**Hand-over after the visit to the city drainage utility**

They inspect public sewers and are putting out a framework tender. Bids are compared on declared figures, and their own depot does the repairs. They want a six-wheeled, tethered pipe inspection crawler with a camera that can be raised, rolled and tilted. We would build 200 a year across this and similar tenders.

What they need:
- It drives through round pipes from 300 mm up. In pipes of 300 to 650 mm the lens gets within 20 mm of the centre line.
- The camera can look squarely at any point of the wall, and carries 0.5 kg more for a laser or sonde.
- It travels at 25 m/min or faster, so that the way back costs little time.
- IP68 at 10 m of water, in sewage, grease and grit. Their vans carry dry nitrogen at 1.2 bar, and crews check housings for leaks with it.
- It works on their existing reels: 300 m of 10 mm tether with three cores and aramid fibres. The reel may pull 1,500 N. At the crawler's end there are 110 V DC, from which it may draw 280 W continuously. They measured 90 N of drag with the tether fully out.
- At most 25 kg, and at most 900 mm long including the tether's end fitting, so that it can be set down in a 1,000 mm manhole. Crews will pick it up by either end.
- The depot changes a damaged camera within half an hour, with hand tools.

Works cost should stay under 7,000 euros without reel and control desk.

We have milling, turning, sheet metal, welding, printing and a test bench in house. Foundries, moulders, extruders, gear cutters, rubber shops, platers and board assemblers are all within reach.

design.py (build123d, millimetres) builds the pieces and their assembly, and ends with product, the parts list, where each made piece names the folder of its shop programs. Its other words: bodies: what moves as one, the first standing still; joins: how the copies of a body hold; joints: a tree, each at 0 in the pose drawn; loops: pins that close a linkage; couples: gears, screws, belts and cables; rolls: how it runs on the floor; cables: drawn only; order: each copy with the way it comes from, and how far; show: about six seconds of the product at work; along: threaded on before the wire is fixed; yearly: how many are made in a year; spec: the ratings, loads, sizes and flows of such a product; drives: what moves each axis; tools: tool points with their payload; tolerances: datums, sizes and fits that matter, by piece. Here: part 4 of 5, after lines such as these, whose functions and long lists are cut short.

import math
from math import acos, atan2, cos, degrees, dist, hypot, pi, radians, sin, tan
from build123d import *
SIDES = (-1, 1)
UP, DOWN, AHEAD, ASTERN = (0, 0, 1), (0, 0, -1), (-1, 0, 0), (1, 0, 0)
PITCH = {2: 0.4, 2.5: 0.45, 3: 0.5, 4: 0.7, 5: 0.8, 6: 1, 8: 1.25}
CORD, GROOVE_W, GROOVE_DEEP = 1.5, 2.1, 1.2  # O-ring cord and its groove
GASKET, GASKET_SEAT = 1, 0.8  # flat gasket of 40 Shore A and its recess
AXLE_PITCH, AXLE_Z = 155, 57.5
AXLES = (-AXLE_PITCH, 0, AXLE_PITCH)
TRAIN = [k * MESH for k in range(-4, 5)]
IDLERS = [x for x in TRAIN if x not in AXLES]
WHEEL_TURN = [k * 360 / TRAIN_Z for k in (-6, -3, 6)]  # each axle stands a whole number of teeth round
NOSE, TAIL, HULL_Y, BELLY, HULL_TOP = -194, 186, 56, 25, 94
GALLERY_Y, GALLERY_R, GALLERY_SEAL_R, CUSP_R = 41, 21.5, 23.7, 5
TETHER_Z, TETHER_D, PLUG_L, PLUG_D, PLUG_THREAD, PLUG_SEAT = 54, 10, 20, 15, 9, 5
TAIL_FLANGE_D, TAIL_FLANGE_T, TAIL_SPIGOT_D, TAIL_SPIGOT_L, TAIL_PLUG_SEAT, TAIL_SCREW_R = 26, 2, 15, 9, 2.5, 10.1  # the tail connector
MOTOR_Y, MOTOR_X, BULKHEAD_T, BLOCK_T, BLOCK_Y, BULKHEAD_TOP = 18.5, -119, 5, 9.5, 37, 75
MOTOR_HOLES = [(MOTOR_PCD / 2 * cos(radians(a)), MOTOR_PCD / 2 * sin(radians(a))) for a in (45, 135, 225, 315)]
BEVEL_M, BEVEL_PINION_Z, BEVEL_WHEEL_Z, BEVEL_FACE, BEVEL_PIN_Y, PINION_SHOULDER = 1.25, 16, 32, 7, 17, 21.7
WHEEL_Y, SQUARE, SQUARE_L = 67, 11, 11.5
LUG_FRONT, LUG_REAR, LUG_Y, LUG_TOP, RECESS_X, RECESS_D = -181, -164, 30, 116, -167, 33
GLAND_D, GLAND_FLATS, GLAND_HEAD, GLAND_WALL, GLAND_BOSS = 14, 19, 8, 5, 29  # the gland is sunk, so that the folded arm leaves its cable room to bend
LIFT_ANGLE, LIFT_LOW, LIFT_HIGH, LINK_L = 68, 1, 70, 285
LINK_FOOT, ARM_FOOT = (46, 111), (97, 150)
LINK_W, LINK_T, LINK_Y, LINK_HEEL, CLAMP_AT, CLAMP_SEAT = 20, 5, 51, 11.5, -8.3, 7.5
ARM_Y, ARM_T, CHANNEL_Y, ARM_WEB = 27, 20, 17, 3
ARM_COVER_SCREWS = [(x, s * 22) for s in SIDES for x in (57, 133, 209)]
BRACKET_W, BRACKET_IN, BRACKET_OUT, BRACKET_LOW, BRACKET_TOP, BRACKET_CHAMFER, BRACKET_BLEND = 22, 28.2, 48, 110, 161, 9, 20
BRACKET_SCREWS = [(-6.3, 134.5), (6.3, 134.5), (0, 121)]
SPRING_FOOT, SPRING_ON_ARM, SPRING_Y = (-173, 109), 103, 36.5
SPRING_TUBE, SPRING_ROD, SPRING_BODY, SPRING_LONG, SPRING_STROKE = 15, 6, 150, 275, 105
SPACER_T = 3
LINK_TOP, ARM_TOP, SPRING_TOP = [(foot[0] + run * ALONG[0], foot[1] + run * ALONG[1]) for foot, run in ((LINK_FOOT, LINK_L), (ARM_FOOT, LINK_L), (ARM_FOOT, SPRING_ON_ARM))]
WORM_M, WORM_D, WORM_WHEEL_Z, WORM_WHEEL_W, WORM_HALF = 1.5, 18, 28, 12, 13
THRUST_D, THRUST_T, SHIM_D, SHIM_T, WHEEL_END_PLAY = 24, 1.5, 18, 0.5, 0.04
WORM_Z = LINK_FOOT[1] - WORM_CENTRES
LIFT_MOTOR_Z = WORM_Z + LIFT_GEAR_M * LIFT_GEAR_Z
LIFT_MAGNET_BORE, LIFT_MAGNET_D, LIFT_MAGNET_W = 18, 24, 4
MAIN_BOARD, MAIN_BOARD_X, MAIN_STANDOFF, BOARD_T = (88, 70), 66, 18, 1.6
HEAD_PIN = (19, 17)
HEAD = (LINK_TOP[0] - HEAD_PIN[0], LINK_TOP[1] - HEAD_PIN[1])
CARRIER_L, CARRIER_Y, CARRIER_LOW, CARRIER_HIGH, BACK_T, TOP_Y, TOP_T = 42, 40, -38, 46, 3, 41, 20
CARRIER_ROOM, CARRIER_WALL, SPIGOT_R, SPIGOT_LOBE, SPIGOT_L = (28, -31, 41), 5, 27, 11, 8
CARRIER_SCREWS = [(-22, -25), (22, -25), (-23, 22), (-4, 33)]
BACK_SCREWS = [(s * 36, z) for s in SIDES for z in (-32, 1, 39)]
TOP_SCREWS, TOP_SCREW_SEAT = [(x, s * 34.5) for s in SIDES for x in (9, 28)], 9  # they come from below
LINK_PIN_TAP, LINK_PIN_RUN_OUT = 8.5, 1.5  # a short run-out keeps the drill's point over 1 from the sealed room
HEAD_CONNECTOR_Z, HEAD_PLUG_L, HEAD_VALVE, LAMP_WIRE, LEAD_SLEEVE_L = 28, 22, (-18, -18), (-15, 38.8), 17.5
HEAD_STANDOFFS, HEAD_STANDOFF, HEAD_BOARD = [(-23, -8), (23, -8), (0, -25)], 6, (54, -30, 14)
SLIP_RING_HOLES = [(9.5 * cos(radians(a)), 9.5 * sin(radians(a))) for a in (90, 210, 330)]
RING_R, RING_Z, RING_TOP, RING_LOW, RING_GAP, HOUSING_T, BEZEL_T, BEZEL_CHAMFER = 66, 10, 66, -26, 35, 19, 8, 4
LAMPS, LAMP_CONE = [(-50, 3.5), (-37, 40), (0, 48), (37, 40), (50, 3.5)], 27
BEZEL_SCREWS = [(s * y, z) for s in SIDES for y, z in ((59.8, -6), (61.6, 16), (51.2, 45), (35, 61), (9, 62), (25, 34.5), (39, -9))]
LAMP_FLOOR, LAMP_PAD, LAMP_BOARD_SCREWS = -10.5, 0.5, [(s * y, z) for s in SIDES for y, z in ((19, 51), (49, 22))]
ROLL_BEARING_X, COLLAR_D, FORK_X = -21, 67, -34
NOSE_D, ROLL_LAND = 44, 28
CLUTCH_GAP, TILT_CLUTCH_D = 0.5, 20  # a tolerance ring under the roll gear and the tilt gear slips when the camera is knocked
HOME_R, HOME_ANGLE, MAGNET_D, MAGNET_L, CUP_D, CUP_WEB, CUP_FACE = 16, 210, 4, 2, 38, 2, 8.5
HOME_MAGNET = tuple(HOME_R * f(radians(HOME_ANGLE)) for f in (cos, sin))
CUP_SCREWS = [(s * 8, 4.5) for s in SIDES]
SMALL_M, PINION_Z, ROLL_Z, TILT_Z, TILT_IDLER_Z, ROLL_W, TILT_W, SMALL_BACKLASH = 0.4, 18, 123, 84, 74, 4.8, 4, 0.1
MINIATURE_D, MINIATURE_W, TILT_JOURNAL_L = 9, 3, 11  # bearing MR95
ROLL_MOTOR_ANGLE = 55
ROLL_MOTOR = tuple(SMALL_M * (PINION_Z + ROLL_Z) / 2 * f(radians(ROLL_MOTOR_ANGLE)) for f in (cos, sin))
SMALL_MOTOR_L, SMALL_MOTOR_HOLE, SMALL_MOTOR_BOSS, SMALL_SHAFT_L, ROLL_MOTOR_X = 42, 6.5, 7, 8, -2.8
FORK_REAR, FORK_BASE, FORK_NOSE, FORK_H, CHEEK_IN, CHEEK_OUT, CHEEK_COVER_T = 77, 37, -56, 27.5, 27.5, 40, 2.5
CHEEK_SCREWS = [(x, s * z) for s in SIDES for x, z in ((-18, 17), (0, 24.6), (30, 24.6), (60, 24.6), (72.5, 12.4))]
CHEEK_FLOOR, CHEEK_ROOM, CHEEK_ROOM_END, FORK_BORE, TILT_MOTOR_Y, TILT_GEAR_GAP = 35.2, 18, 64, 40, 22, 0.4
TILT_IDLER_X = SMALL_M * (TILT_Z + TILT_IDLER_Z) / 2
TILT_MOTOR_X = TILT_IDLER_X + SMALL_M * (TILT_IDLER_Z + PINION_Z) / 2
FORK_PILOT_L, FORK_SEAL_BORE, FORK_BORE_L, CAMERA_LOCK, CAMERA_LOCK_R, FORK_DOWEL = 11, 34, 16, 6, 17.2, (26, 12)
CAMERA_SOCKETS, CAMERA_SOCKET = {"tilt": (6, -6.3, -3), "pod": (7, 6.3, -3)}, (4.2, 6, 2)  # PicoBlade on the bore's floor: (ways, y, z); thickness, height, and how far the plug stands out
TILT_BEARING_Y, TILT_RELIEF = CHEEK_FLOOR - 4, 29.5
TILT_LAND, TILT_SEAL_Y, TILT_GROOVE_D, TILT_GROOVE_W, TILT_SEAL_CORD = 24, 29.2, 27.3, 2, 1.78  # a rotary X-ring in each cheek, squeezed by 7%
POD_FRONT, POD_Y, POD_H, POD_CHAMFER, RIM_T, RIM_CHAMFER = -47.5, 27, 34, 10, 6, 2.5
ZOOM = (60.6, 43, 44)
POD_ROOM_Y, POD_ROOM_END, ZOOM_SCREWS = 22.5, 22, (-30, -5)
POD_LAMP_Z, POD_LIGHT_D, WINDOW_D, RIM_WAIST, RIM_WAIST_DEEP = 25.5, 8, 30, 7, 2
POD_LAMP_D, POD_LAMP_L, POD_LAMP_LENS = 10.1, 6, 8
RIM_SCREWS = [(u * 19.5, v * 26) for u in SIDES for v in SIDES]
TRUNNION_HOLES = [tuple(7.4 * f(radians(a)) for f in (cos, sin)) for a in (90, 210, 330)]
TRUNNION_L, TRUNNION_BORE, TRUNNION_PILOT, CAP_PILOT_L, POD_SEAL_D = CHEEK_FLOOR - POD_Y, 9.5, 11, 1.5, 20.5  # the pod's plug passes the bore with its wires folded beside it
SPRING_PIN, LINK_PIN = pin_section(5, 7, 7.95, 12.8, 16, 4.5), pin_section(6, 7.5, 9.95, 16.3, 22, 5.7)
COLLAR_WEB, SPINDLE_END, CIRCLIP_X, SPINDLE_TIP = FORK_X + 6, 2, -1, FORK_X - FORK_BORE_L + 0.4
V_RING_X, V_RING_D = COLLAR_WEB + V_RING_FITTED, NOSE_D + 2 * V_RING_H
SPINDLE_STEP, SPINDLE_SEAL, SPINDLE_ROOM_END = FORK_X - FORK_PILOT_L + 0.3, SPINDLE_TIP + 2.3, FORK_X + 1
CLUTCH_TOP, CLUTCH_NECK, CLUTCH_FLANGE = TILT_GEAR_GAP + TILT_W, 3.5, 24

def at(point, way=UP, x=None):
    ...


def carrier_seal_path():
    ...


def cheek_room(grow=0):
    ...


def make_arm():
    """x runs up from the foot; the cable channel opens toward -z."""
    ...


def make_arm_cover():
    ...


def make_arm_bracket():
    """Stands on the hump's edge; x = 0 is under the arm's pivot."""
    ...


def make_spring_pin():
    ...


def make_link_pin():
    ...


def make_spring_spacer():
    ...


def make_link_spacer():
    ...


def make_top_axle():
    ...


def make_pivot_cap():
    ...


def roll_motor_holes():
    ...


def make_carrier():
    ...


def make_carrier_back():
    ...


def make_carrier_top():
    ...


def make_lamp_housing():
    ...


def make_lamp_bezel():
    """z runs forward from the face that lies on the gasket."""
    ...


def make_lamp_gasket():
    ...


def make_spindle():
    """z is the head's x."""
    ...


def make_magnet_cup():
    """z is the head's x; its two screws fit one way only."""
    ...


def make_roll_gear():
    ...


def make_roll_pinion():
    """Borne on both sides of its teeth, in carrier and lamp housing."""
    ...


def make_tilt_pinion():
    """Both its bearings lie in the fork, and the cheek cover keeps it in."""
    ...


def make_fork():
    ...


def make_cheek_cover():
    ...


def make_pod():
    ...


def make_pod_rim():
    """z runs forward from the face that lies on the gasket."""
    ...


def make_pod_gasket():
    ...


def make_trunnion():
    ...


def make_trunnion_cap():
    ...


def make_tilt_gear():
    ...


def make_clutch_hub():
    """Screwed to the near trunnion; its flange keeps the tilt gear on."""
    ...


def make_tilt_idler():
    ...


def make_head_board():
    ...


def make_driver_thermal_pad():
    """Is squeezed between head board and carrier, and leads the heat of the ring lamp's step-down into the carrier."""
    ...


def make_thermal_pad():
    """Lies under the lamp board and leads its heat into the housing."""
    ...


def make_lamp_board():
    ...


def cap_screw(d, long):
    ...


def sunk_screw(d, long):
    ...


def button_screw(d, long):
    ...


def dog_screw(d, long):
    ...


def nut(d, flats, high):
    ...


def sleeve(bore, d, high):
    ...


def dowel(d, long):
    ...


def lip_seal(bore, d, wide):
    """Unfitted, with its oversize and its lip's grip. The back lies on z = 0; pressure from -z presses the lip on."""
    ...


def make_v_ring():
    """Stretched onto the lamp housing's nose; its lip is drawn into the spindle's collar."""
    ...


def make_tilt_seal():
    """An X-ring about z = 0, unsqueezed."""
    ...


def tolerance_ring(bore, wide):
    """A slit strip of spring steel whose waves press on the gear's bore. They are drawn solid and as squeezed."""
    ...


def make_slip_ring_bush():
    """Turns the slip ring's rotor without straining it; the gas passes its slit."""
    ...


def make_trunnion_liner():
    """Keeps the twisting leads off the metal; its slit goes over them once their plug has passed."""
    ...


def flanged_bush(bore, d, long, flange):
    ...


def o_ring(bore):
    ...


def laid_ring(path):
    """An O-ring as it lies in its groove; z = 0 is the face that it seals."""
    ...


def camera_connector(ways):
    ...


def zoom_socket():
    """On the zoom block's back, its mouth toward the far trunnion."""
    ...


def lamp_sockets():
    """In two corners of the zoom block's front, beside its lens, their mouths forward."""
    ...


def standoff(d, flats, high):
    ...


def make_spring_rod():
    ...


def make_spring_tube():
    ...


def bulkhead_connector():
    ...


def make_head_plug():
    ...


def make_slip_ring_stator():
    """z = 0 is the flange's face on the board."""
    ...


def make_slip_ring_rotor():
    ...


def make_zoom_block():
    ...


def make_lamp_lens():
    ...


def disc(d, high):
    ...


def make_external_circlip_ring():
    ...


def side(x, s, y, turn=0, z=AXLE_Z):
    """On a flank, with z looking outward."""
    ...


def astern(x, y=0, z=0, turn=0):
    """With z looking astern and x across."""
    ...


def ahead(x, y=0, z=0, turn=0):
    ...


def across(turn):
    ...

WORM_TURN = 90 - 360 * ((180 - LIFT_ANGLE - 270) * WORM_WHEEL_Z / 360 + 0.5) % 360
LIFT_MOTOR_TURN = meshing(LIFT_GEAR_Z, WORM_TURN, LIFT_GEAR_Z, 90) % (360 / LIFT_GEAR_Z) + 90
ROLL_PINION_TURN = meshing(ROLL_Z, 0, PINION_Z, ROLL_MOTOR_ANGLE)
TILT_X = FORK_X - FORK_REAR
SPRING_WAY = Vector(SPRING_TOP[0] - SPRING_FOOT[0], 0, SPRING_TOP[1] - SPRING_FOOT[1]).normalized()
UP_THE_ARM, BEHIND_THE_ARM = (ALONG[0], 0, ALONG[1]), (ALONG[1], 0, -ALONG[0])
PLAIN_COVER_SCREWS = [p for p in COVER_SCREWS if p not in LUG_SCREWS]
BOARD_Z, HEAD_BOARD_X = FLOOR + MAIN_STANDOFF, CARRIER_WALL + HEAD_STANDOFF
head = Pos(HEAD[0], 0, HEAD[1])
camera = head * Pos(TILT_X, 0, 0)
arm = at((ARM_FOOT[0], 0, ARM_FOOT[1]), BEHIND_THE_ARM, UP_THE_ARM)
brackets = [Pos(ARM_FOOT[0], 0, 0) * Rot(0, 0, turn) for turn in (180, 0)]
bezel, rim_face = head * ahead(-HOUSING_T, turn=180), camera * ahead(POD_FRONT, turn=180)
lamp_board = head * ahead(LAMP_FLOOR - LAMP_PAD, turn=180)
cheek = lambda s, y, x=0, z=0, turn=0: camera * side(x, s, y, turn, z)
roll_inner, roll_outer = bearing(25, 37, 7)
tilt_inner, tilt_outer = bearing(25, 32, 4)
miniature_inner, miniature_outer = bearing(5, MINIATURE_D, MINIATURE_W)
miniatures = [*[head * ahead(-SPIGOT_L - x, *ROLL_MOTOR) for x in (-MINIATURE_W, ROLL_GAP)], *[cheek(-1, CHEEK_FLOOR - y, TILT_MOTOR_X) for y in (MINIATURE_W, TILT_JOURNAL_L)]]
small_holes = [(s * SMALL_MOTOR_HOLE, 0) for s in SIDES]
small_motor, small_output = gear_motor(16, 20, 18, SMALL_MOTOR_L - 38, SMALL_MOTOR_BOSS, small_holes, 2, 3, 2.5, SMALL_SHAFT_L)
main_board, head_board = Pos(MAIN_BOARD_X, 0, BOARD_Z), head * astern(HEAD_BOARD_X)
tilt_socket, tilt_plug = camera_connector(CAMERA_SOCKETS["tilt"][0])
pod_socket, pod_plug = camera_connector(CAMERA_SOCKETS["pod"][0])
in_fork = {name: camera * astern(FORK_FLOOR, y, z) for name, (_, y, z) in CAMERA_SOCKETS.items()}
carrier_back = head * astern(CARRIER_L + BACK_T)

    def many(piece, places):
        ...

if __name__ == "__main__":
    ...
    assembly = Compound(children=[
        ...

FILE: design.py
        *many(flanged_bush(10, 12, 6, 18), [at((LINK_TOP[0], s * LINK_Y, LINK_TOP[1]), (0, -s, 0)) for s in SIDES]),  # Link bush
        *many(make_link_spacer(), [side(LINK_TOP[0], s, CARRIER_Y, z=LINK_TOP[1]) for s in SIDES]),  # Link spacer
        *many(make_link_pin(), [side(LINK_TOP[0], s, CARRIER_Y, z=LINK_TOP[1]) for s in SIDES]),  # Link pin
        *many(make_arm_bracket(), brackets),  # Arm bracket
        *many(sunk_screw(3, 20), [p * at((x, BRACKET_OUT, z), (0, 1, 0)) for p in brackets for x, z in BRACKET_SCREWS]),  # Bracket screw
        at((ARM_FOOT[0], -40, ARM_FOOT[1]), (0, 1, 0)) * dowel(8, 80),  # Foot pin-1
        arm * make_arm(),  # Arm-1
        *many(flanged_bush(8.04, 10, 7.5, 15), [side(x, s, ARM_Y, z=z) for s in SIDES for x, z in (ARM_FOOT, ARM_TOP)]),  # Arm bush
        arm * Pos(0, 0, -ARM_T / 2) * make_arm_cover(),  # Arm cover-1
        *many(sunk_screw(2.5, 8), [arm * at((x, y, -ARM_T / 2), DOWN) for x, y in ARM_COVER_SCREWS]),  # Arm cover screw
        *many(make_spring_rod(), [at((SPRING_FOOT[0], s * SPRING_Y, SPRING_FOOT[1]), SPRING_WAY, (0, 1, 0)) for s in SIDES]),  # Gas spring rod
        *many(make_spring_tube(), [at((SPRING_TOP[0], s * SPRING_Y, SPRING_TOP[1]), -SPRING_WAY, (0, 1, 0)) for s in SIDES]),  # Gas spring tube
        *many(make_spring_spacer(), [side(x, s, y, z=z) for s in SIDES for (x, z), y in ((SPRING_FOOT, LUG_Y), (SPRING_TOP, ARM_Y), (SPRING_TOP, ARM_Y + SPACER_T))]),  # Spring spacer
        *many(make_spring_pin(), [side(x, s, ARM_Y, z=z) for s in SIDES for x, z in (SPRING_FOOT, SPRING_TOP)]),  # Spring pin
        side(ARM_TOP[0], 1, 0, z=ARM_TOP[1]) * make_top_axle(),  # Top axle-1
        *many(make_pivot_cap(), [side(ARM_TOP[0], s, TOP_Y, z=ARM_TOP[1]) for s in SIDES]),  # Pivot cap
        *many(sunk_screw(3, 12), [side(ARM_TOP[0], s, TOP_Y + 3.5, z=ARM_TOP[1]) for s in SIDES]),  # Pivot cap screw
        head * make_carrier(),  # Carrier-1
        head * make_carrier_top(),  # Carrier top-1
        *many(cap_screw(4, 45), [head * at((x, y, TOP_SCREW_SEAT), DOWN) for x, y in TOP_SCREWS]),  # Carrier top screw
        head * astern(CARRIER_L) * make_carrier_back(),  # Carrier back-1
        *many(button_screw(2.5, 8), [carrier_back * Pos(y, z) for y, z in BACK_SCREWS]),  # Carrier back screw
        carrier_back * Pos(0, HEAD_CONNECTOR_Z) * bulkhead_connector(),  # Head connector-1
        carrier_back * Pos(0, HEAD_CONNECTOR_Z, PLUG_SEAT) * make_head_plug(),  # Head plug-1
        *many(laid_ring(carrier_seal_path()), [head * ahead(0, turn=180), head * astern(CARRIER_L)]),  # Carrier O-ring
        *many(cap_screw(3, 12), [head * astern(CARRIER_WALL, y, z) for y, z in CARRIER_SCREWS]),  # Carrier screw
        *many(standoff(2.5, 5, HEAD_STANDOFF), [head * astern(CARRIER_WALL, y, z) for y, z in HEAD_STANDOFFS]),  # Head standoff
        head * astern(CARRIER_WALL) * make_driver_thermal_pad(),  # Driver thermal pad-1
        head_board * make_head_board(),  # Head board-1
        *many(cap_screw(2.5, 6), [head * astern(HEAD_BOARD_X + BOARD_T, y, z) for y, z in HEAD_STANDOFFS]),  # Head board screw
        head_board * make_slip_ring_stator(),  # Slip ring stator-1
        head_board * make_slip_ring_rotor(),  # Slip ring rotor-1
        head * astern(SPINDLE_END - 5) * make_slip_ring_bush(),  # Slip ring bush-1
        head * astern(CARRIER_WALL + 2 - LEAD_SLEEVE_L, *LAMP_WIRE) * sleeve(2.2, 4.2, LEAD_SLEEVE_L),  # Lead sleeve-1
        *many(cap_screw(2, 6), [head * astern(HEAD_BOARD_X + BOARD_T, y, z) for y, z in SLIP_RING_HOLES]),  # Slip ring screw
        *many(nut(2, 4, 1.6), [head * ahead(HEAD_BOARD_X - 2, y, z) for y, z in SLIP_RING_HOLES]),  # Slip ring nut
        *many(small_motor, [head * ahead(ROLL_MOTOR_X, *ROLL_MOTOR, ROLL_MOTOR_ANGLE + 90), cheek(-1, TILT_MOTOR_Y, TILT_MOTOR_X, turn=90)]),  # Head motor
        *many(small_output, [head * ahead(ROLL_MOTOR_X, *ROLL_MOTOR, ROLL_PINION_TURN), cheek(-1, TILT_MOTOR_Y, TILT_MOTOR_X)]),  # Head motor shaft
        *many(cap_screw(2, 10), [head * ahead(-SPIGOT_L, y, z) for y, z in roll_motor_holes()]),  # Roll motor screw
        *many(cap_screw(2, 16), [cheek(-1, CHEEK_FLOOR, TILT_MOTOR_X, z) for z, _ in small_holes]),  # Tilt motor screw
        head * ahead(-SPIGOT_L, *ROLL_MOTOR, ROLL_PINION_TURN) * make_roll_pinion(),  # Roll pinion-1
        cheek(-1, CHEEK_FLOOR, TILT_MOTOR_X) * make_tilt_pinion(),  # Tilt pinion-1
        *many(miniature_inner, miniatures),  # Miniature bearing inner ring
        *many(miniature_outer, miniatures),  # Miniature bearing outer ring
        cheek(-1, CHEEK_FLOOR - TILT_JOURNAL_L + MINIATURE_W, TILT_MOTOR_X) * sleeve(5.1, 6.2, TILT_JOURNAL_L - 2 * MINIATURE_W),  # Bearing spacer-1
        head * make_lamp_housing(),  # Lamp housing-1

        lamp_board * Pos(0, 0, -LAMP_PAD) * make_thermal_pad(),  # Thermal pad-1
        lamp_board * make_lamp_board(),  # Lamp board-1
        *many(cap_screw(2, 6), [lamp_board * Pos(y, z, BOARD_T) for y, z in LAMP_BOARD_SCREWS]),  # Lamp board screw
        *many(make_lamp_lens(), [lamp_board * Pos(y, z, BOARD_T) for y, z in LAMPS]),  # Lamp lens
        bezel * Pos(0, 0, -GASKET_SEAT) * make_lamp_gasket(),  # Lamp gasket-1
        bezel * make_lamp_bezel(),  # Lamp bezel-1
        *many(disc(14, 1.8), [bezel * Pos(y, z, 0.25) for y, z in LAMPS]),  # Lamp glass
        *many(cap_screw(2.5, 10), [bezel * Pos(y, z, BEZEL_T - 4) for y, z in BEZEL_SCREWS]),  # Bezel screw
        head * ahead(-HOUSING_T - BEZEL_T) * lip_seal(ROLL_LAND, 38, 5),  # Roll seal-1
        head * ahead(V_RING_X) * make_v_ring(),  # V-ring-1
        *many(roll_inner, [head * astern(x) for x in (ROLL_BEARING_X, -SPIGOT_L)]),  # Roll bearing inner ring
        *many(roll_outer, [head * astern(x) for x in (ROLL_BEARING_X, -SPIGOT_L)]),  # Roll bearing outer ring
        head * astern(0) * make_spindle(),  # Spindle-1
        head * astern(0) * make_magnet_cup(),  # Magnet cup-1
        *many(sunk_screw(2, 6), [head * astern(SPINDLE_END + CUP_WEB, y, z) for y, z in CUP_SCREWS]),  # Cup screw
        head * astern(CUP_FACE - MAGNET_L, *HOME_MAGNET) * disc(MAGNET_D, MAGNET_L),  # Home magnet-1
        head * astern(SPINDLE_SEAL) * o_ring(31.5),  # Spindle O-ring-1
        head * astern(ROLL_BEARING_X + 7.5) * tolerance_ring(25, 5),  # Roll clutch ring-1
        head * astern(ROLL_BEARING_X + 7) * make_roll_gear(),  # Roll gear-1
        head * astern(CIRCLIP_X) * make_external_circlip_ring(),  # Circlip-1
        camera * at((FORK_REAR - CAMERA_LOCK, 0, -CAMERA_LOCK_R - 10), DOWN) * dog_screw(6, 10),  # Camera lock screw-1
        camera * astern(FORK_REAR - 7, *FORK_DOWEL) * dowel(4, 10),  # Fork dowel-1
        in_fork["tilt"] * tilt_socket,  # Tilt socket-1
        in_fork["tilt"] * tilt_plug,  # Tilt plug-1
        in_fork["pod"] * pod_socket,  # Pod socket-1
        *many(pod_plug, [in_fork["pod"], camera * zoom_socket()]),  # Pod plug
        camera * make_fork(),  # Fork-1
        *many(make_cheek_cover(), [cheek(s, CHEEK_OUT) for s in SIDES]),  # Cheek cover
        *many(laid_ring(cheek_room(2.5)), [cheek(s, CHEEK_OUT) for s in SIDES]),  # Cheek O-ring
        *many(sunk_screw(2, 8), [cheek(s, CHEEK_OUT + CHEEK_COVER_T, x, z) for s in SIDES for x, z in CHEEK_SCREWS]),  # Cheek screw
        *many(tilt_inner, [cheek(s, TILT_BEARING_Y) for s in SIDES]),  # Tilt bearing inner ring
        *many(tilt_outer, [cheek(s, TILT_BEARING_Y) for s in SIDES]),  # Tilt bearing outer ring
        cheek(-1, CHEEK_FLOOR - 5.5, TILT_IDLER_X) * dowel(4, 10),  # Tilt idler pin-1
        cheek(-1, CHEEK_FLOOR + TILT_GEAR_GAP, TILT_IDLER_X, turn=180 / TILT_IDLER_Z) * make_tilt_idler(),  # Tilt idler-1
        cheek(-1, CHEEK_FLOOR) * make_tilt_gear(),  # Tilt gear-1
        cheek(-1, CHEEK_FLOOR) * make_clutch_hub(),  # Clutch hub-1
        cheek(-1, CHEEK_FLOOR + 0.3) * tolerance_ring(TILT_CLUTCH_D, 3),  # Tilt clutch ring-1
        cheek(1, CHEEK_FLOOR) * make_trunnion_cap(),  # Trunnion cap-1
        *many(make_trunnion(), [cheek(s, POD_Y) for s in SIDES]),  # Trunnion
        *many(make_tilt_seal(), [cheek(s, TILT_SEAL_Y) for s in SIDES]),  # Tilt seal
        *many(o_ring(POD_SEAL_D - CORD), [cheek(s, POD_Y + CORD / 2 - GROOVE_DEEP) for s in SIDES]),  # Pod O-ring
        *many(sunk_screw(2, 16), [cheek(-1, CHEEK_FLOOR + CLUTCH_TOP) * Pos(x, y) for x, y in TRUNNION_HOLES]),  # Tilt gear screw
        *many(sunk_screw(2, 14), [cheek(1, CHEEK_FLOOR + 2) * Pos(x, y) for x, y in TRUNNION_HOLES]),  # Trunnion cap screw
        cheek(1, CHEEK_FLOOR + 2) * make_trunnion_liner(),  # Trunnion liner-1
        camera * make_pod(),  # Pod-1
        camera * make_zoom_block(),  # Zoom block-1
        *many(cap_screw(2, 12), [camera * at((x, 0, 3 - POD_H), DOWN) for x in ZOOM_SCREWS]),  # Zoom screw
        *many(disc(POD_LAMP_D, POD_LAMP_L), [rim_face * Pos(0, s * POD_LAMP_Z, -GASKET_SEAT - POD_LAMP_L) for s in SIDES]),  # Pod lamp
        *many(camera_connector(2)[1], [camera * place for place in lamp_sockets()]),  # Pod lamp plug
        rim_face * Pos(0, 0, -GASKET_SEAT) * make_pod_gasket(),  # Pod gasket-1
        rim_face * make_pod_rim(),  # Pod rim-1
        rim_face * Pos(0, 0, 0.25) * disc(WINDOW_D + 4, 1.8),  # Window-1
        *many(disc(10, 2), [rim_face * Pos(0, s * POD_LAMP_Z, 0.05) for s in SIDES]),  # Pod lamp glass
        *many(cap_screw(2, 8), [rim_face * Pos(y, z, RIM_T - 3) for y, z in RIM_SCREWS]),  # Rim screw
    ])


# The product
MAROON, BRIGHT, BARE = "#43282f anodised aluminium", "polished stainless steel", "#c4c7c9 anodised aluminium"
ALUMINIUM, TURNED_STAINLESS, STAINLESS, BRASS, BRONZE = "aluminium 6061-T6", "stainless steel 303", "stainless steel 304", "brass C360", "phosphor bronze"
GEAR_STEEL, TEMPERED_STEEL, RACE_STEEL = "case-hardening steel 16MnCr5", "alloy steel 42CrMo4", "bearing steel 100Cr6"
TEMPERED_STAINLESS = "stainless steel 420"


def made(material, finish, *names):
    return {name: {"folder": name.lower().replace(" ", "_"), "material": material, "finish": finish} for name in names}


def bought(what, *names, **more):
    return {name: {"bought": what, **more} for name in names}


def thread(d, start, end, male=False, pitch=None):
    return {"male": male, "d": d, "pitch": pitch or PITCH[d], "from": list(start), "to": list(end)}


def n(name, *numbers):
    return [f"{name}-{k}" for k in numbers or (1,)]


def first(name, count, after=0):
    return n(name, *range(after + 1, after + count + 1))


def rings(name, *numbers):
    return n(f"{name} inner ring", *numbers) + n(f"{name} outer ring", *numbers)


def put(copies, way=None, travel=30, **more):
    return {"put": copies, **({"from": list(way), "travel": travel} if way else {}), **more}


def group(name, steps, way=None, travel=30, **more):
    return [{"group": name, "steps": steps}, put([f"@{name}"], way, travel, **more)]


def steel_screws(*pairs):
    return {name: {"bought": size, "material": STAINLESS, "finish": "stainless steel"} for name, size in pairs}


def rubber(what, *names, **more):
    return bought(what, *names, material="rubber NBR", finish="black rubber", **more)


def steel(what, *names, **more):
    return bought(what, *names, material="steel", finish="steel", **more)


motor_threads = [thread(3, (x, y, 0), (x, y, -7)) for x, y in MOTOR_HOLES]
connector_threads = [thread(16, (0, 0, 0), (0, 0, -9), True, 1.5), thread(12, (0, 0, PLUG_SEAT), (0, 0, 14), True, 1)]
DRIVE_MOTOR = "planetary gear motor 36 mm, 24 V, 90 W, 180 rpm, 3.8 N m, output on two ball bearings, encoder"
LIFT_MOTOR = "planetary gear motor 36 mm, 24 V, 60 rpm, 3 N m, encoder"
HEAD_MOTOR = "planetary gear motor 16 mm, 12 V, 2 W, 24 rpm, 0.35 N m, encoder"
GAS_SPRING = f"stainless gas spring with eyes {SPRING_ROD}/{SPRING_TUBE}, stroke {SPRING_STROKE}, length {SPRING_LONG}, 60 N"
NEEDLE_BEARING = "drawn cup needle bearing HK0808, 8 x 12 x 8"
SLIP_RING = "capsule slip ring 12.5 mm, 12 ways, 2 A, 100 Mbit"
pieces = {
    **made(ALUMINIUM, MAROON, "Hull", "Side cover", "Deck", "Arm", "Arm cover", "Arm bracket", "Carrier", "Carrier top", "Carrier back", "Lamp housing", "Fork", "Cheek cover", "Pod", "Loop saddle"),
    **made(ALUMINIUM, BARE, "Wide rim", "Narrow rim", "Dished hub", "Flat hub"),
    **made(ALUMINIUM, "aluminium", "Motor bulkhead", "Pinion block", "Worm frame", "Lift motor plate", "Magnet cup"),
    **made(TURNED_STAINLESS, "stainless steel", "Top axle", "Trunnion", "Trunnion cap", "Clutch hub", "Tether anchor", "Lift collar"),
    **made(TURNED_STAINLESS, BRIGHT, "Spring pin", "Link pin", "Spring spacer", "Link spacer", "Pivot cap", "Tail socket", "Tether sleeve"),
    **made(STAINLESS, BRIGHT, "Front loop", "Rail", "Rail lug", "Lamp bezel", "Pod rim"),
    **made(STAINLESS, "stainless steel", "Bearing retainer"),
    **made(TEMPERED_STAINLESS, "brushed stainless steel", "Link", "Lift shaft"),
    **made(TEMPERED_STAINLESS, "stainless steel", "Drive axle", "Stub axle"),  # these and the spindle are hardened where the seals run
    **made(TEMPERED_STAINLESS, BRIGHT, "Spindle"),
    **made(GEAR_STEEL, "steel", "Axle gear", "Idler gear"),
    **made(RACE_STEEL, "steel", "Idler pin"),
    **made(TEMPERED_STEEL, "steel", "Lift gear", "Roll pinion", "Tilt pinion"),
    **made(BRASS, "brass", "Roll gear", "Tilt gear", "Tilt idler"),
    **made("rubber NBR", "black rubber", "Wide tyre", "Narrow tyre", "Lamp gasket", "Pod gasket"),
    **made("silicone", "grey rubber", "Thermal pad", "Driver thermal pad"),
    **made("FR4", "green", "Main board", "Head board"),
    **made("FR4", "white", "Lamp board"),
    **steel_screws(("Cover screw", "ISO10642 M3x12"), ("Bulkhead screw", "ISO4762 M4x45"), ("Drive motor screw", "ISO10642 M3x10"), ("Block screw", "ISO4762 M4x12"), ("Hub screw", "ISO4762 M3x10"),
                   ("Stud screw", "ISO4762 M5x20"), ("Long wheel bolt", "ISO4017 M8x25"), ("Short wheel bolt", "ISO4017 M8x20"), ("Module screw", "ISO4762 M3x10"),
                   ("Main board screw", "ISO4762 M3x6"), ("Earth screw", "ISO4762 M4x6"), ("Loop screw", "ISO10642 M5x12"), ("Rail screw", "ISO10642 M3x16"), ("Deck screw", "ISO4762 M3x8"),
                   ("Reader screw", "ISO4762 M2x6"), ("Frame screw", "ISO4762 M4x16"), ("Retainer screw", "ISO4762 M3x10"), ("Lift gear screw", "ISO4026 M4x6"), ("Collar screw", "ISO4026 M4x5"), ("Motor plate screw", "ISO4762 M3x12"),
                   ("Lift motor screw", "ISO10642 M3x10"), ("Clamp screw", "ISO4762 M3x12"), ("Bracket screw", "ISO10642 M3x20"), ("Arm cover screw", "ISO10642 M2.5x8"), ("Pivot cap screw", "ISO10642 M3x12"),
                   ("Carrier top screw", "ISO4762 M4x45"), ("Carrier back screw", "ISO7380 M2.5x8"), ("Carrier screw", "ISO4762 M3x12"), ("Head board screw", "ISO4762 M2.5x6"), ("Slip ring screw", "ISO4762 M2x6"),
                   ("Roll motor screw", "ISO4762 M2x10"), ("Tilt motor screw", "ISO4762 M2x16"), ("Cup screw", "ISO10642 M2x6"), ("Tail connector screw", "ISO10642 M2x6"),
                   ("Lamp board screw", "ISO4762 M2x6"), ("Bezel screw", "ISO4762 M2.5x10"), ("Cheek screw", "ISO10642 M2x8"),
                   ("Tilt gear screw", "ISO10642 M2x16"), ("Trunnion cap screw", "ISO10642 M2x14"), ("Slip ring nut", "ISO4032 M2"), ("Rim screw", "ISO4762 M2x8"), ("Foot pin", "ISO2338 8x80")),
    **bought("wedge-lock washer pair M8, 8.7 x 16.6 x 2, stainless", "Wheel washer", material=STAINLESS, finish="stainless steel"),
    **{name: {"bought": f"dog point set screw ISO 4028 M{d} x {long} with a locking patch, stainless", "material": STAINLESS, "finish": "stainless steel", "threads": [thread(d, (0, 0, 0), (0, 0, d / 2 - long), True)]}
       for name, d, long in (("Sleeve lock screw", 5, 8), ("Anchor key screw", 4, 6), ("Camera lock screw", 6, 10))},
    **bought("sealing cap screw M2 x 12 with an O-ring under its head, stainless", "Zoom screw", material=STAINLESS, finish="stainless steel", threads=[thread(2, (0, 0, 0), (0, 0, -12), True)]),
    **bought(f"MAGNET {MAGNET_D}x{MAGNET_L}", "Home magnet"),
    **bought("ISO2338 5x12", "Bulkhead dowel", "Frame dowel"),
    **bought("ISO2338 4x10", "Tilt idler pin", "Fork dowel"),
    **steel("spring pin ISO 8752 4 x 18", "Bevel pin"),
    **steel("spring pin ISO 8752 4 x 22", "Wheel pin"),
    **bought("spring pin ISO 8752 3 x 10, stainless", "Loop pin", material="stainless spring steel 301", finish="stainless steel"),
    **steel("parallel key DIN6885 A 4 x 4 x 8", "Axle key"),
    **bought("tolerance ring 25 x 5, torque limiting, slips at 2.35 N m", "Roll clutch ring", material="stainless spring steel 301", finish="stainless steel", grams=0.7),
    **bought("tolerance ring 20 x 3, torque limiting, slips at 1.6 N m", "Tilt clutch ring", material="stainless spring steel 301", finish="stainless steel", grams=0.3),
    **bought("shaft circlip DIN 471 25 x 1.2, groove 23.9 x 1.3", "Circlip", material="spring steel", finish="blackened spring steel", grams=1.838),
    **bought("spacer sleeve 5.3 x 8 x 6, stainless", "Stud sleeve", material=STAINLESS, finish="stainless steel"),
    **bought("BEARING 6901", "Hull bearing inner ring", "Hull bearing outer ring"),
    **bought("BEARING 6001", "Drive bearing inner ring", "Drive bearing outer ring"),
    **bought("BEARING 6903", "Cover bearing inner ring", "Cover bearing outer ring"),
    **bought("BEARING 6802", "Pinion bearing inner ring", "Pinion bearing outer ring"),
    **steel("sealed angular contact ball bearing 708 A, 8 x 22 x 7, 30 degrees", "Worm bearing inner ring", "Worm bearing outer ring"),
    **bought("BEARING 6805", "Roll bearing inner ring", "Roll bearing outer ring"),
    **steel("thin section ball bearing 6705, 25 x 32 x 4", "Tilt bearing inner ring", "Tilt bearing outer ring"),
    **steel("miniature ball bearing MR95 ZZ, 5 x 9 x 3", "Miniature bearing inner ring", "Miniature bearing outer ring"),
    **steel("bearing spacer 5 x 6.2 x 5, steel", "Bearing spacer"),
    **bought(NEEDLE_BEARING, "Needle bearing", material="case-hardened sheet steel", finish="bright steel", grams=1.49),
    **bought(NEEDLE_BEARING, "Needle cage", material="bearing steel 100Cr6 needles in a steel cage", finish="bright steel", grams=1.22),
    **bought("sintered bronze bush 12 x 16 x 12", "Shaft bush", material="sintered bronze", finish="bronze"),
    **bought(f"sintered bronze thrust washer 12 x {THRUST_D} x {THRUST_T}", "Thrust washer", material="sintered bronze", finish="bronze"),
    **steel(f"shim ring 12 x {SHIM_D} x {SHIM_T}, steel, DIN 988", "Wheel shim"),
    **bought("flanged plain bush 8 x 10 x 7.5, flange 15, acetal", "Arm bush", material="acetal (POM)", finish="dark grey plastic"),
    **bought("flanged plain bush 10 x 12 x 6, flange 18, acetal", "Link bush", material="acetal (POM)", finish="dark grey plastic"),
    **rubber("rotary shaft seal 16 x 24 x 5, pressure type, 3 bar, nbr", "Axle seal"),
    **rubber("rotary shaft seal 12 x 19 x 5, pressure type, 3 bar, nbr", "Shaft seal"),
    **rubber("rotary shaft seal 28 x 38 x 5, pressure type, 3 bar, nbr", "Roll seal"),
    **rubber("V-ring VA-45, nbr", "V-ring"),
    **rubber("rotary X-ring 24 x 1.78, nbr", "Tilt seal"),
    **rubber("slit rubber bush 6 x 12 x 5, nbr", "Slip ring bush"),
    **rubber("rubber cable sleeve 2.2 x 4.2, nbr", "Lead sleeve"),
    **bought("slit cable bush for a 9.5 hole, flange 12, nylon", "Trunnion liner", material="PA6", finish="black plastic"),
    **rubber("O-ring 263 x 1.5, nbr", "Gallery O-ring"),  # as long as its groove, so that it lies unstretched in the bends
    **rubber("O-ring 250 x 1.5, nbr", "Deck O-ring"),
    **rubber("O-ring 82 x 1.5, nbr", "Carrier O-ring"),
    **rubber("O-ring 71 x 1.5, nbr", "Cheek O-ring"),
    **bought("ORING 24.5x1.5", "Tail O-ring"),
    **bought("ORING 25.5x1.5", "Sleeve O-ring"),
    **bought("ORING 31.5x1.5", "Spindle O-ring"),
    **bought("ORING 18.5x1.5", "Anchor O-ring"),
    **bought("ORING 19x1.5", "Pod O-ring"),
    **bought("two-part epoxy potting resin", "Anchor potting", material="epoxy resin", finish="black plastic", grams=1.2),
    **steel("stock worm shaft, module 1.5, single start, right hand, hardened and ground, journals 8", "Worm"),
    **bought("stock throated worm wheel, module 1.5, 28 teeth, bore 12, cross-drilled hub, CuSn12Ni, matched to its worm", "Worm wheel", material=BRONZE, finish="bronze"),
    **steel("stock bevel gear, module 1.25, 16 teeth, D-bore 8, ground hub 15, hardened", "Bevel pinion"),
    **steel("stock bevel gear, module 1.25, 32 teeth, bore 12, cross-drilled hub, hardened", "Bevel wheel"),
    **steel(DRIVE_MOTOR, "Drive motor", grams=560, threads=motor_threads),
    **steel(DRIVE_MOTOR, "Drive motor shaft", grams=11),
    **bought(LIFT_MOTOR, "Lift gearbox", material="steel and zinc", finish="steel", grams=181.7, threads=motor_threads),
    **bought(LIFT_MOTOR, "Lift motor", material="zinc steel", finish="grey zinc steel", grams=227),
    **bought(LIFT_MOTOR, "Lift motor shaft", material="steel C45", finish="steel", grams=11),
    **steel(HEAD_MOTOR, "Head motor", grams=42, threads=[thread(2, (s * SMALL_MOTOR_HOLE, 0, 0), (s * SMALL_MOTOR_HOLE, 0, -7)) for s in SIDES]),
    **steel(HEAD_MOTOR, "Head motor shaft", grams=1),
    **bought(GAS_SPRING, "Gas spring tube", material=STAINLESS, finish=BRIGHT, grams=78),
    **bought(GAS_SPRING, "Gas spring rod", material=STAINLESS, finish=BRIGHT, grams=50),
    **bought(SLIP_RING, "Slip ring stator", material="PBT-GF30", finish="black plastic", grams=9),
    **bought(SLIP_RING, "Slip ring rotor", material="PBT-GF30", finish="black plastic", grams=3),
    **bought("DC-DC converter, quarter brick, 110 V to 24 V, 300 W, input range 66 to 160", "Converter", material="aluminium", finish="black plastic", grams=75),
    **bought("upright fuse holder with foot, and fuse 5 x 20, T4 A, 250 V DC", "Fuse holder", material="PBT-GF30 V0", finish="black plastic", grams=9),
    **bought("thick film power resistor TO-247 with leads, 15 ohm, 100 W", "Brake resistor", material="PBT-GF30 V0", finish="black plastic", grams=5),
    **bought("crimp ring terminal M4, bent up, toothed, 0.5 to 1.5 mm2", "Earth tag", material="copper", finish="tin"),
    **bought("power-line Ethernet modem module with coupler, 24 V 3 W", "Modem", material="ABS", finish="black plastic", grams=28),
    **bought("10x zoom camera block with Ethernet encoder, 43 x 44 x 60.6, 12 V 4 W", "Zoom block", material="ABS", finish="black plastic", grams=112, threads=[thread(2, (x, 0, -ZOOM[2] / 2), (x, 0, 4 - ZOOM[2] / 2)) for x in ZOOM_SCREWS]),
    **bought("sealed rear camera with LED ring, M16 x 1.5 with O-ring, 24 V 3 W", "Rear camera", material=STAINLESS, finish="stainless steel", grams=35, threads=[thread(16, (0, 0, 0), (0, 0, -15), True, 1.5)]),
    **bought("fill valve with cap, M8 x 1 with O-ring, 10 bar", "Fill valve", material="brass", finish="nickel-plated", threads=[thread(8, (0, 0, 0), (0, 0, -9), True, 1)]),
    **bought("potted cable gland M14 x 1.5 with O-ring, cable 4.5 mm, gas-tight, IP68", "Gland", material="brass", finish="nickel-plated", grams=28, threads=[thread(GLAND_D, (0, 0, 0), (0, 0, -14), True, 1.5)]),
    **bought("gland lock nut M14 x 1.5", "Gland nut", material="brass", finish="nickel-plated", threads=[thread(GLAND_D, (0, 0, 0), (0, 0, 5), pitch=1.5)]),
    **bought("watertight keyed flange connector, spigot 15 with O-ring, 4 pins, 250 V, 6 A", "Tail connector", material="brass", finish="nickel-plated", grams=18,
             threads=[thread(12, (0, 0, TAIL_PLUG_SEAT), (0, 0, TAIL_PLUG_SEAT + PLUG_THREAD), True, 1)]),
    **bought("watertight bulkhead connector M16 x 1.5 with O-ring, 12 pins, 30 V, 2 A, potted leads", "Head connector", material="brass", finish="nickel-plated", grams=16, threads=connector_threads),
    **bought("watertight keyed plug moulded on a 4.5 mm cable, 12 sockets, 30 V, 2 A", "Head plug", material="PA6", finish="black plastic", grams=9, threads=[thread(12, (0, 0, 0), (0, 0, 9), pitch=1)]),
    **{f"{name.title()} {half}": {"bought": f"PicoBlade wire-to-wire {half}, {ways} ways, 1 A", "material": "PA6", "finish": "white plastic"} for half in ("socket", "plug") for name, (ways, *_) in CAMERA_SOCKETS.items()},
    **bought("watertight keyed plug with a coupling ring, potted on single cores, 4 sockets, 250 V, 6 A", "Tether plug", material="PA6", finish="black plastic", grams=8, threads=[thread(12, (0, 0, 0), (0, 0, PLUG_THREAD), pitch=1)]),
    **bought("male-female hexagon standoff M3 x 18 + 6", "Main standoff", material="brass", finish="brass", threads=[thread(3, (0, 0, 0), (0, 0, -6), True), thread(3, (0, 0, MAIN_STANDOFF), (0, 0, MAIN_STANDOFF - 6))]),
    **bought("male-female hexagon standoff M2.5 x 6 + 6", "Head standoff", material="brass", finish="brass", threads=[thread(2.5, (0, 0, 0), (0, 0, -6), True), thread(2.5, (0, 0, HEAD_STANDOFF), (0, 0, 1))]),
    **steel(f"magnetic encoder ring {LIFT_MAGNET_D}, bore {LIFT_MAGNET_BORE}", "Lift magnet"),
    **bought("magnetic encoder reader, absolute 14 bit, 3.3 V", "Lift reader", material="PA6", finish="black plastic", grams=3),
    **bought("polycarbonate collimator lens 11 mm for a 3535 LED", "Lamp lens", material="PC", finish="clear"),
    **bought("LED spot module 10 mm with lens and leads, 12 V 3 W", "Pod lamp", material="aluminium", finish="white plastic", grams=2),
    **bought("PicoBlade plug, 2 ways, 1 A", "Pod lamp plug", material="PA6", finish="white plastic"),
    **bought("toughened glass disc 14 x 1.8", "Lamp glass", material="glass", finish="clear"),
    **bought("toughened glass disc 10 x 2", "Pod lamp glass", material="glass", finish="clear"),
    **bought("sapphire window 34 x 1.8", "Window", material="glass", finish="clear"),
    **{f"{name} {half}": {"bought": f"{series} {half}, {ways} ways, {amps} A", "material": "PA6", "finish": finish} for half in ("header", "plug") for name, series, ways, amps, finish in (
        ("Supply", "Micro-Fit 3.0", 4, 8.5, "black plastic"), ("Drive", "Micro-Fit 3.0", 6, 8.5, "black plastic"), ("Two-way", "JST PH", 2, 2, "white plastic"), ("Six-way", "JST PH", 6, 2, "white plastic"),
        ("Seven-way", "JST PH", 7, 2, "white plastic"), ("Eight-way", "JST PH", 8, 2, "white plastic"), ("Ten-way", "JST PH", 10, 2, "white plastic"), ("Twelve-way", "JST PH", 12, 2, "white plastic"))},
}
POWER_PAIRS, MAIN_PAIRS = [("Supply", 1), ("Drive", 1), ("Drive", 2)], [("Six-way", 1), ("Seven-way", 1), ("Eight-way", 1), ("Ten-way", 1), ("Twelve-way", 1), ("Two-way", 1)]
HEAD_PAIRS = [("Two-way", 2), ("Six-way", 2), ("Ten-way", 2), ("Twelve-way", 2)]
headers, plugs = [lambda pairs, half=half: [f"{name} {half}-{k}" for name, k in pairs] for half in ("header", "plug")]
for name, section in (("Spring pin", SPRING_PIN), ("Link pin", LINK_PIN)):
    pieces[name]["threads"] = [thread(section[2][0], (0, 0, section[2][1]), (0, 0, section[0][1]), True)]
pieces["Tail socket"]["threads"] = [thread(24, (0, 0, -9), (0, 0, -18), True, 1.5)]
pieces["Hull"]["threads"] = [thread(24, (TAIL - 7, 0, TETHER_Z), (TAIL - 20, 0, TETHER_Z), pitch=1.5)]
pieces["Deck"]["threads"] = [thread(5, (SPRING_FOOT[0], s * ARM_Y, SPRING_FOOT[1]), (SPRING_FOOT[0], s * (ARM_Y - 8.3), SPRING_FOOT[1])) for s in SIDES]
pieces["Arm"]["threads"] = [thread(5, (SPRING_ON_ARM, s * ARM_Y, 0), (SPRING_ON_ARM, s * CHANNEL_Y, 0)) for s in SIDES]
pieces["Carrier"]["threads"] = [thread(6, (HEAD_PIN[0], s * CARRIER_Y, HEAD_PIN[1]), (HEAD_PIN[0], s * (CARRIER_Y - LINK_PIN_TAP), HEAD_PIN[1])) for s in SIDES]

bodies, joints, couples, loops, joins = {"hull": n("Hull")}, [], [], [], []
flank_steps, wheel_steps, tyres = [], [], []


def hinge(name, on, copies, point, axis=(0, 1, 0), **more):
    bodies[name] = copies
    joints.append({"name": name, "type": "hinge", "on": on, "moves": name, "at": list(point), "axis": list(axis), **more})


def geared(follows, drive, ratio, follower, driver):
    couples.append({"follows": follows, "drive": drive, "ratio": ratio, "between": [follower, driver]})


def join(how, one, *others):
    joins.extend([other, one, how] for other in others)


for j, (s, hand) in enumerate(zip(SIDES, ("left", "right"))):
    out, inward, train, axle_steps, idler_steps = (0, s, 0), (0, -s, 0), {}, [], []
    for i, (x, name) in enumerate(zip(AXLES, (f"{hand} drive", f"{hand} middle wheel", f"{hand} rear wheel"))):
        k, w = 3 * j + i + 1, 2 * j + i // 2 + 1
        shaft = f"Drive axle-{j + 1}" if i == 0 else f"Stub axle-{2 * j + i}"
        felly, rubber_tyre, hub, bolt = [f"{p}-{w}" for p in ("Wide rim", "Wide tyre", "Dished hub", "Long wheel bolt")] if x else [f"{p}-{j + 1}" for p in ("Narrow rim", "Narrow tyre", "Flat hub", "Short wheel bolt")]
        stud = n("Stud sleeve", w) + n("Stud screw", w) if x else []
        bevel = n("Bevel wheel", j + 1) + n("Bevel pin", j + 1) if i == 0 else []
        inner, outer = rings("Drive bearing", j + 1) if i == 0 else rings("Hull bearing", 2 * j + i), rings("Cover bearing", k)
        hinge(name, "hull", [shaft, felly, rubber_tyre, hub, bolt, *stud, *bevel, *first("Hub screw", 4, 4 * k - 4),
                             inner[0], outer[0], *[f"{p}-{k}" for p in ("Axle gear", "Axle key", "Wheel washer")]], (x, s * WHEEL_Y, AXLE_Z))
        train[x] = (name, f"Axle gear-{k}")
        tyres.append([name, rubber_tyre])
        join("press", shaft, f"Axle gear-{k}", inner[0], outer[0], *bevel[1:])
        join("press", f"Side cover-{j + 1}", *n("Axle seal", k, k + 6))
        join("glue", felly, rubber_tyre)
        turn = radians(WHEEL_TURN[i])
        keyed = (cos(turn), 0, -s * sin(turn))
        axle_steps += [put(bevel[:1], path=[[0, -4 * s, 0], [0, 0, 70]])] if bevel else []
        axle_steps += group(f"axle {k}", [put([shaft]), put(n("Axle key", k), keyed, 10), put(n("Axle gear", k), inward, 50), put(inner, inward, 50), put(outer, out, 40)], out, 60)
        axle_steps += [put(bevel[1:], [-s * v for v in (-keyed[0], 0, -keyed[2])], 60)] if bevel else []
        wheel_steps += group(f"wheel {k}", [put([felly]), put([rubber_tyre], out, 50), put([hub], out), put(first("Hub screw", 4, 4 * k - 4), out), *[put([p], out) for p in stud]], out)
        wheel_steps += [put(n("Wheel washer", k), out), put([bolt], out, 50)]
    for i, x in enumerate(IDLERS):
        k = 6 * j + i + 1
        hinge(f"{hand} idler {i + 1}", "hull", n("Idler gear", k) + n("Needle bearing", k), (x, s * GALLERY_Y, AXLE_Z))
        train[x] = (f"{hand} idler {i + 1}", f"Idler gear-{k}")
        join("press", "Hull-1", f"Idler pin-{k}")
        join("press", f"Idler gear-{k}", f"Needle bearing-{k}")
        idler_steps += group(f"idler {k}", [put(n("Idler gear", k)), put(n("Needle bearing", k) + n("Needle cage", k), out, 12)], out)
    for a, b in zip(TRAIN, TRAIN[1:]):
        geared(train[b][0], train[a][0], -1, train[b][1], train[a][1])
    hinge(f"{hand} motor", "hull", [f"{p}-{j + 1}" for p in ("Drive motor shaft", "Bevel pinion", "Pinion bearing inner ring")], (MOTOR_X, s * MOTOR_Y, AXLE_Z), ASTERN)
    join("press", f"Bevel pinion-{j + 1}", f"Pinion bearing inner ring-{j + 1}")
    join("glue", f"Drive motor shaft-{j + 1}", f"Bevel pinion-{j + 1}")  # retaining compound; the flat drives
    geared(f"{hand} motor", f"{hand} drive", s * BEVEL_WHEEL_Z / BEVEL_PINION_Z, f"Bevel pinion-{j + 1}", f"Bevel wheel-{j + 1}")
    flank_steps += [put(first("Idler pin", 6, 6 * j), out), *axle_steps, *idler_steps, put(n("Gallery O-ring", j + 1), out),
                    *group(f"{hand} cover", [put(n("Side cover", j + 1)), put(first("Axle seal", 3, 3 * j), inward), put(first("Axle seal", 3, 3 * j + 6), out)], out, 50),
                    put(first("Cover screw", len(PLAIN_COVER_SCREWS), j * len(PLAIN_COVER_SCREWS)), out)]

across_at = lambda point, y=0: [point[0], y, point[1]]
in_head = lambda x, y=0, z=0: [HEAD[0] + x, y, HEAD[1] + z]
in_camera = lambda x, y=0, z=0: in_head(TILT_X + x, y, z)
# The controller ends the lift's range by the reader; a degree or two beyond it the arm lands on the hump, or the gas springs are at full length.
# With a laser or sonde entered at the desk, it ends the range 25 above the folded place, at 6 degrees, so that this clears the front loop.
hinge("lift", "hull", [*n("Lift shaft"), *n("Worm wheel"), *n("Wheel pin"), *n("Lift collar"), *n("Collar screw"), *n("Lift magnet"), *[c for p in ("Wheel shim", "Link", "Clamp screw", "Link bush") for c in first(p, 2)]],
      across_at(LINK_FOOT), range=[LIFT_LOW - LIFT_ANGLE, LIFT_HIGH - LIFT_ANGLE])
hinge("worm", "hull", [*n("Worm"), *first("Worm bearing inner ring", 2), *n("Lift gear"), *n("Lift gear screw")], (LINK_FOOT[0], 0, WORM_Z), ASTERN)
hinge("lift motor", "hull", [*n("Lift motor shaft"), *n("Lift gear", 2), *n("Lift gear screw", 2)], (0, 0, LIFT_MOTOR_Z), ASTERN)
hinge("arm", "hull", [*n("Arm"), *n("Arm cover"), *first("Arm cover screw", 6), *first("Arm bush", 4), *n("Spring pin", 2, 4), *n("Spring spacer", 2, 3, 5, 6)], across_at(ARM_FOOT))
hinge("carrier", "lift", [*[f"{p}-1" for p in ("Carrier", "Carrier top", "Carrier back", "Top axle", "Head board", "Slip ring stator", "Head motor", "Lamp housing", "Thermal pad", "Lamp board", "Lamp gasket", "Lamp bezel", "Roll seal",
                                               "V-ring", "Lead sleeve", "Driver thermal pad", "Head connector", "Head plug")], *n("Fill valve", 2),
                          *[c for p in ("Link pin", "Link spacer", "Pivot cap", "Pivot cap screw", "Carrier O-ring", "Roll motor screw", "Roll bearing outer ring", "Miniature bearing outer ring") for c in first(p, 2)],
                          *[c for p in ("Head standoff", "Head board screw", "Slip ring screw", "Slip ring nut") for c in first(p, 3)], *[c for p in ("Carrier top screw", "Carrier screw", "Lamp board screw") for c in first(p, 4)],
                          *headers(HEAD_PAIRS), *plugs(HEAD_PAIRS), *first("Lamp lens", 5), *first("Lamp glass", 5), *first("Carrier back screw", 6), *first("Bezel screw", len(BEZEL_SCREWS))], across_at(LINK_TOP))
loops.append({"between": ["arm", "carrier"], "at": across_at(ARM_TOP), "axis": [0, 1, 0]})
for k, (s, hand) in enumerate(zip(SIDES, ("left", "right")), 1):
    hinge(f"{hand} spring rod", "hull", n("Gas spring rod", k), across_at(SPRING_FOOT, s * SPRING_Y))
    bodies[f"{hand} spring tube"] = n("Gas spring tube", k)
    spare = SPRING_LONG - dist(SPRING_FOOT, SPRING_TOP)
    joints.append({"name": f"{hand} spring", "type": "slide", "on": f"{hand} spring rod", "moves": f"{hand} spring tube", "at": across_at(SPRING_TOP, s * SPRING_Y), "axis": list(SPRING_WAY), "range": [spare - SPRING_STROKE, spare]})
    loops.append({"between": [f"{hand} spring tube", "arm"], "at": across_at(SPRING_TOP, s * SPRING_Y), "axis": [0, 1, 0]})
# The roll's zero lies midway between the Hall switch's two edges. The tilt finds its zero against the fork's base, at half voltage. Both do so again after a clutch has slipped.
# The gearheads bear 0.35 N m: the bridges' limit gives 0.33 there, and the clutches slip at 0.34.
hinge("camera roll", "carrier", [*[f"{p}-1" for p in ("Spindle", "Magnet cup", "Home magnet", "Spindle O-ring", "Roll clutch ring", "Roll gear", "Circlip", "Slip ring rotor", "Slip ring bush", "Fork", "Fork dowel", "Camera lock screw", "Tilt idler pin",
                                                      "Tilt socket", "Tilt plug", "Pod socket", "Pod plug")], *n("Head motor", 2), *first("Tilt motor screw", 2), *n("Miniature bearing outer ring", 3, 4),
                                 *[c for p in ("Roll bearing inner ring", "Cup screw", "Tilt bearing outer ring", "Tilt seal", "Cheek cover", "Cheek O-ring") for c in first(p, 2)], *first("Cheek screw", 2 * len(CHEEK_SCREWS))], in_head(0), ASTERN)
hinge("roll motor", "carrier", n("Head motor shaft") + n("Roll pinion") + n("Miniature bearing inner ring", 1, 2), in_head(ROLL_MOTOR_X, *ROLL_MOTOR), ASTERN)
hinge("tilt", "camera roll", [*[f"{p}-1" for p in ("Pod", "Pod gasket", "Pod rim", "Window", "Zoom block", "Tilt gear", "Tilt clutch ring", "Clutch hub", "Trunnion cap", "Trunnion liner")], *n("Pod plug", 2), *first("Rim screw", 4), *first("Tilt gear screw", 3), *first("Trunnion cap screw", 3),
                       *[c for p in ("Trunnion", "Pod O-ring", "Tilt bearing inner ring", "Zoom screw", "Pod lamp", "Pod lamp plug", "Pod lamp glass") for c in first(p, 2)]], in_camera(0), range=[-90, 90])
hinge("tilt idler", "camera roll", n("Tilt idler"), in_camera(TILT_IDLER_X, -CHEEK_FLOOR))
hinge("tilt motor", "camera roll", n("Head motor shaft", 2) + n("Tilt pinion") + n("Bearing spacer") + n("Miniature bearing inner ring", 3, 4), in_camera(TILT_MOTOR_X, -CHEEK_FLOOR))
geared("worm", "lift", WORM_WHEEL_Z, "Worm-1", "Worm wheel-1")
geared("lift motor", "worm", -1, "Lift gear-2", "Lift gear-1")
geared("roll motor", "camera roll", -ROLL_Z / PINION_Z, "Roll pinion-1", "Roll gear-1")
geared("tilt idler", "tilt", -TILT_Z / TILT_IDLER_Z, "Tilt idler-1", "Tilt gear-1")
geared("tilt motor", "tilt idler", -TILT_IDLER_Z / PINION_Z, "Tilt pinion-1", "Tilt idler-1")

# Set screws, shoulder pins, nuts, the tail socket and all screws that shake go in with medium thread locker, which is not listed as a join
join("press", "Hull-1", *first("Bulkhead dowel", 2))
join("press", "Deck-1", *first("Frame dowel", 2), *first("Shaft bush", 2), *first("Shaft seal", 4))
join("press", "Worm-1", *first("Worm bearing inner ring", 2))
join("press", "Lift shaft-1", "Wheel pin-1")  # spring pins are 0.4 over their holes, and are drawn as squeezed
join("glue", "Lift collar-1", "Lift magnet-1")
join("clamp", "Lift shaft-1", *first("Link", 2))
join("weld", "Rail-1", *first("Rail lug", 2))  # TIG
join("press", "Arm-1", *first("Arm bush", 4))
join("press", "Lamp housing-1", "Roll seal-1", "V-ring-1", "Lead sleeve-1")
join("press", "Trunnion-2", "Trunnion liner-1")
join("press", "Spindle-1", *first("Roll bearing inner ring", 2), "Roll clutch ring-1", "Slip ring bush-1")
join("press", "Roll clutch ring-1", "Roll gear-1")
join("press", "Tilt clutch ring-1", "Tilt gear-1", "Clutch hub-1")
join("press", "Slip ring bush-1", "Slip ring rotor-1")
join("snap", "Spindle-1", "Circlip-1")
join("glue", "Magnet cup-1", "Home magnet-1")
join("glue", "Fork-1", "Tilt socket-1", "Pod socket-1")  # adhesive pads
joins += [[plug, socket, "press"] for plug, socket in (("Tilt plug-1", "Tilt socket-1"), ("Pod plug-1", "Pod socket-1"), ("Pod plug-2", "Zoom block-1"))]
join("glue", "Tether anchor-1", "Anchor potting-1")
join("glue", "Lamp board-1", *first("Lamp lens", 5))
join("glue", "Lamp bezel-1", *first("Lamp glass", 5))  # bedded in silicone
join("glue", "Pod rim-1", "Window-1", *first("Pod lamp glass", 2))  # bedded in silicone
join("press", "Zoom block-1", *first("Pod lamp plug", 2))
join("press", "Fork-1", "Tilt idler pin-1", "Fork dowel-1")
join("press", "Roll pinion-1", "Miniature bearing inner ring-1")
join("press", "Tilt pinion-1", *n("Miniature bearing inner ring", 3, 4))
for board, pairs in (("Main board-1", POWER_PAIRS + MAIN_PAIRS), ("Head board-1", HEAD_PAIRS)):
    join("solder", board, *headers(pairs))
    joins += [[plug, header, "press"] for header, plug in zip(headers(pairs), plugs(pairs))]  # the contacts grip, and the Micro-Fit plugs latch too
for k in (1, 2):
    join("press", f"Link-{k}", f"Link bush-{k}")
    join("press", f"Loop pin-{k}", f"Loop saddle-{k}", "Front loop-1")
    join("press", f"Trunnion-{k}", f"Tilt bearing inner ring-{k}")

LEFT, RIGHT = (0, -1, 0), (0, 1, 0)
BOTH = list(enumerate((LEFT, RIGHT), 1))
UNDER_THE_ARM, DOWN_THE_ARM = [-v for v in BEHIND_THE_ARM], [-v for v in UP_THE_ARM]
motor_steps = [put(n("Motor bulkhead")), *[put(n("Drive motor", k) + n("Drive motor shaft", k), ASTERN) for k in (1, 2)], put(first("Drive motor screw", 8), AHEAD), put(n("Pinion block"), AHEAD), put(first("Block screw", 2), ASTERN),
               *[step for k in (1, 2) for step in group(f"bevel pinion {k}", [put(n("Bevel pinion", k)), put(rings("Pinion bearing", k), ASTERN)], AHEAD)]]
lift_drive_steps = [
    put(n("Worm frame")), *group("worm", [put(n("Worm")), put(rings("Worm bearing", 1), AHEAD), put(rings("Worm bearing", 2), ASTERN)], ASTERN, 80), put(n("Bearing retainer"), ASTERN), put(first("Retainer screw", 2), ASTERN),
    *group("worm's gear", [put(n("Lift gear")), put(n("Lift gear screw"), across(WORM_TURN))], AHEAD),
    *group("lift motor", [put(n("Lift motor plate")), put(n("Lift gearbox") + n("Lift motor") + n("Lift motor shaft"), AHEAD), put(first("Lift motor screw", 4), ASTERN), put(n("Lift gear", 2), ASTERN), put(n("Lift gear screw", 2), across(LIFT_MOTOR_TURN))], AHEAD),
    put(first("Motor plate screw", 2), AHEAD), put(n("Lift reader"), UP), put(first("Reader screw", 2), UP)]
# the gland brings the head's cable with it; the lift shaft's seals go over its flats on a fitting sleeve
deck_steps = [
    put(n("Deck")), *[put(n("Shaft bush", k), way) for k, way in BOTH], put(n("Gland"), UP), put(n("Gland nut"), DOWN, 60), put(n("Rear camera") + n("Fill valve"), ASTERN),
    put(first("Thrust washer", 2), DOWN, 50), put(n("Worm wheel"), DOWN, 50), *group("lift collar", [put(n("Lift collar")), put(n("Lift magnet"), LEFT)], DOWN, 50), put(first("Wheel shim", 2), DOWN, 50),
    put(n("Lift shaft"), LEFT, 120), put(n("Wheel pin") + n("Collar screw"), DOWN_THE_ARM, 50), *[put(n("Shaft seal", k + more), way) for more in (0, 2) for k, way in BOTH],
    put(first("Frame dowel", 2), DOWN), *group("lift drive", lift_drive_steps, DOWN, 60), put(first("Frame screw", 4), DOWN, 45)]
# the pod's lead is threaded, plug first, through the fork's duct, the open far cheek, the trunnion and the empty pod; it meets the zoom block outside
pod_steps = [
    *group("zoom block", [put(n("Zoom block")), put(n("Pod plug", 2), RIGHT)], AHEAD, 80), put(first("Zoom screw", 2), DOWN), put(first("Pod lamp", 2), AHEAD), put(first("Pod lamp plug", 2), AHEAD), put(n("Pod gasket"), AHEAD),
    *group("rim", [put(n("Pod rim")), put(n("Window") + first("Pod lamp glass", 2), ASTERN)], AHEAD), put(first("Rim screw", 4), AHEAD)]
camera_steps = [
    put(n("Fork")), *[put(n("Tilt seal", k), way) for k, way in BOTH], put(n("Tilt idler pin"), LEFT), put(n("Fork dowel"), ASTERN), put(n("Head motor", 2) + n("Head motor shaft", 2), RIGHT, 90), put(first("Tilt motor screw", 2), LEFT),
    *group("tilt pinion", [put(n("Tilt pinion")), *[put(copies, RIGHT) for copies in (rings("Miniature bearing", 3), n("Bearing spacer"), rings("Miniature bearing", 4))]], LEFT),
    *group("pod", [put(n("Pod")), *[put(n("Pod O-ring", k), way) for k, way in BOTH]], AHEAD, 100),
    *[step for k, way in BOTH for step in group(f"trunnion {k}", [put(n("Trunnion", k)), put(rings("Tilt bearing", k), way)], way)],
    *group("tilt clutch", [put(n("Clutch hub")), put(n("Tilt clutch ring"), RIGHT), put(n("Tilt gear"), RIGHT)], LEFT), put(first("Tilt gear screw", 3), LEFT),
    put(n("Trunnion cap"), RIGHT), put(first("Trunnion cap screw", 3), RIGHT), put(n("Tilt idler"), LEFT), put(n("Tilt socket") + n("Pod socket"), ASTERN), put(n("Trunnion liner"), RIGHT), *pod_steps,
    *[put(copies, way) for k, way in BOTH for copies in (n("Cheek O-ring", k), n("Cheek cover", k), first("Cheek screw", len(CHEEK_SCREWS), (k - 1) * len(CHEEK_SCREWS)))],
    put(n("Tilt plug") + n("Pod plug"), ASTERN)]
# the lamp's lead comes from the carrier, bare end first, and is soldered to the lamp board before that goes in
lamp_steps = [
    put(n("Thermal pad"), AHEAD, 50), put(n("Lamp board"), AHEAD, 50), put(first("Lamp board screw", 4), AHEAD), put(first("Lamp lens", 5), AHEAD), put(n("Lamp gasket"), AHEAD, 40),
    *group("bezel", [put(n("Lamp bezel")), put(first("Lamp glass", 5), ASTERN)], AHEAD, 40), put(first("Bezel screw", len(BEZEL_SCREWS)), AHEAD)]
carrier_steps = [put(n("Carrier")), put(n("Head motor") + n("Head motor shaft"), ASTERN, 60), put(first("Roll motor screw", 2), AHEAD),
                 *group("roll pinion", [put(n("Roll pinion")), put(rings("Miniature bearing", 1), ASTERN)], AHEAD), put(n("Carrier O-ring"), AHEAD)]
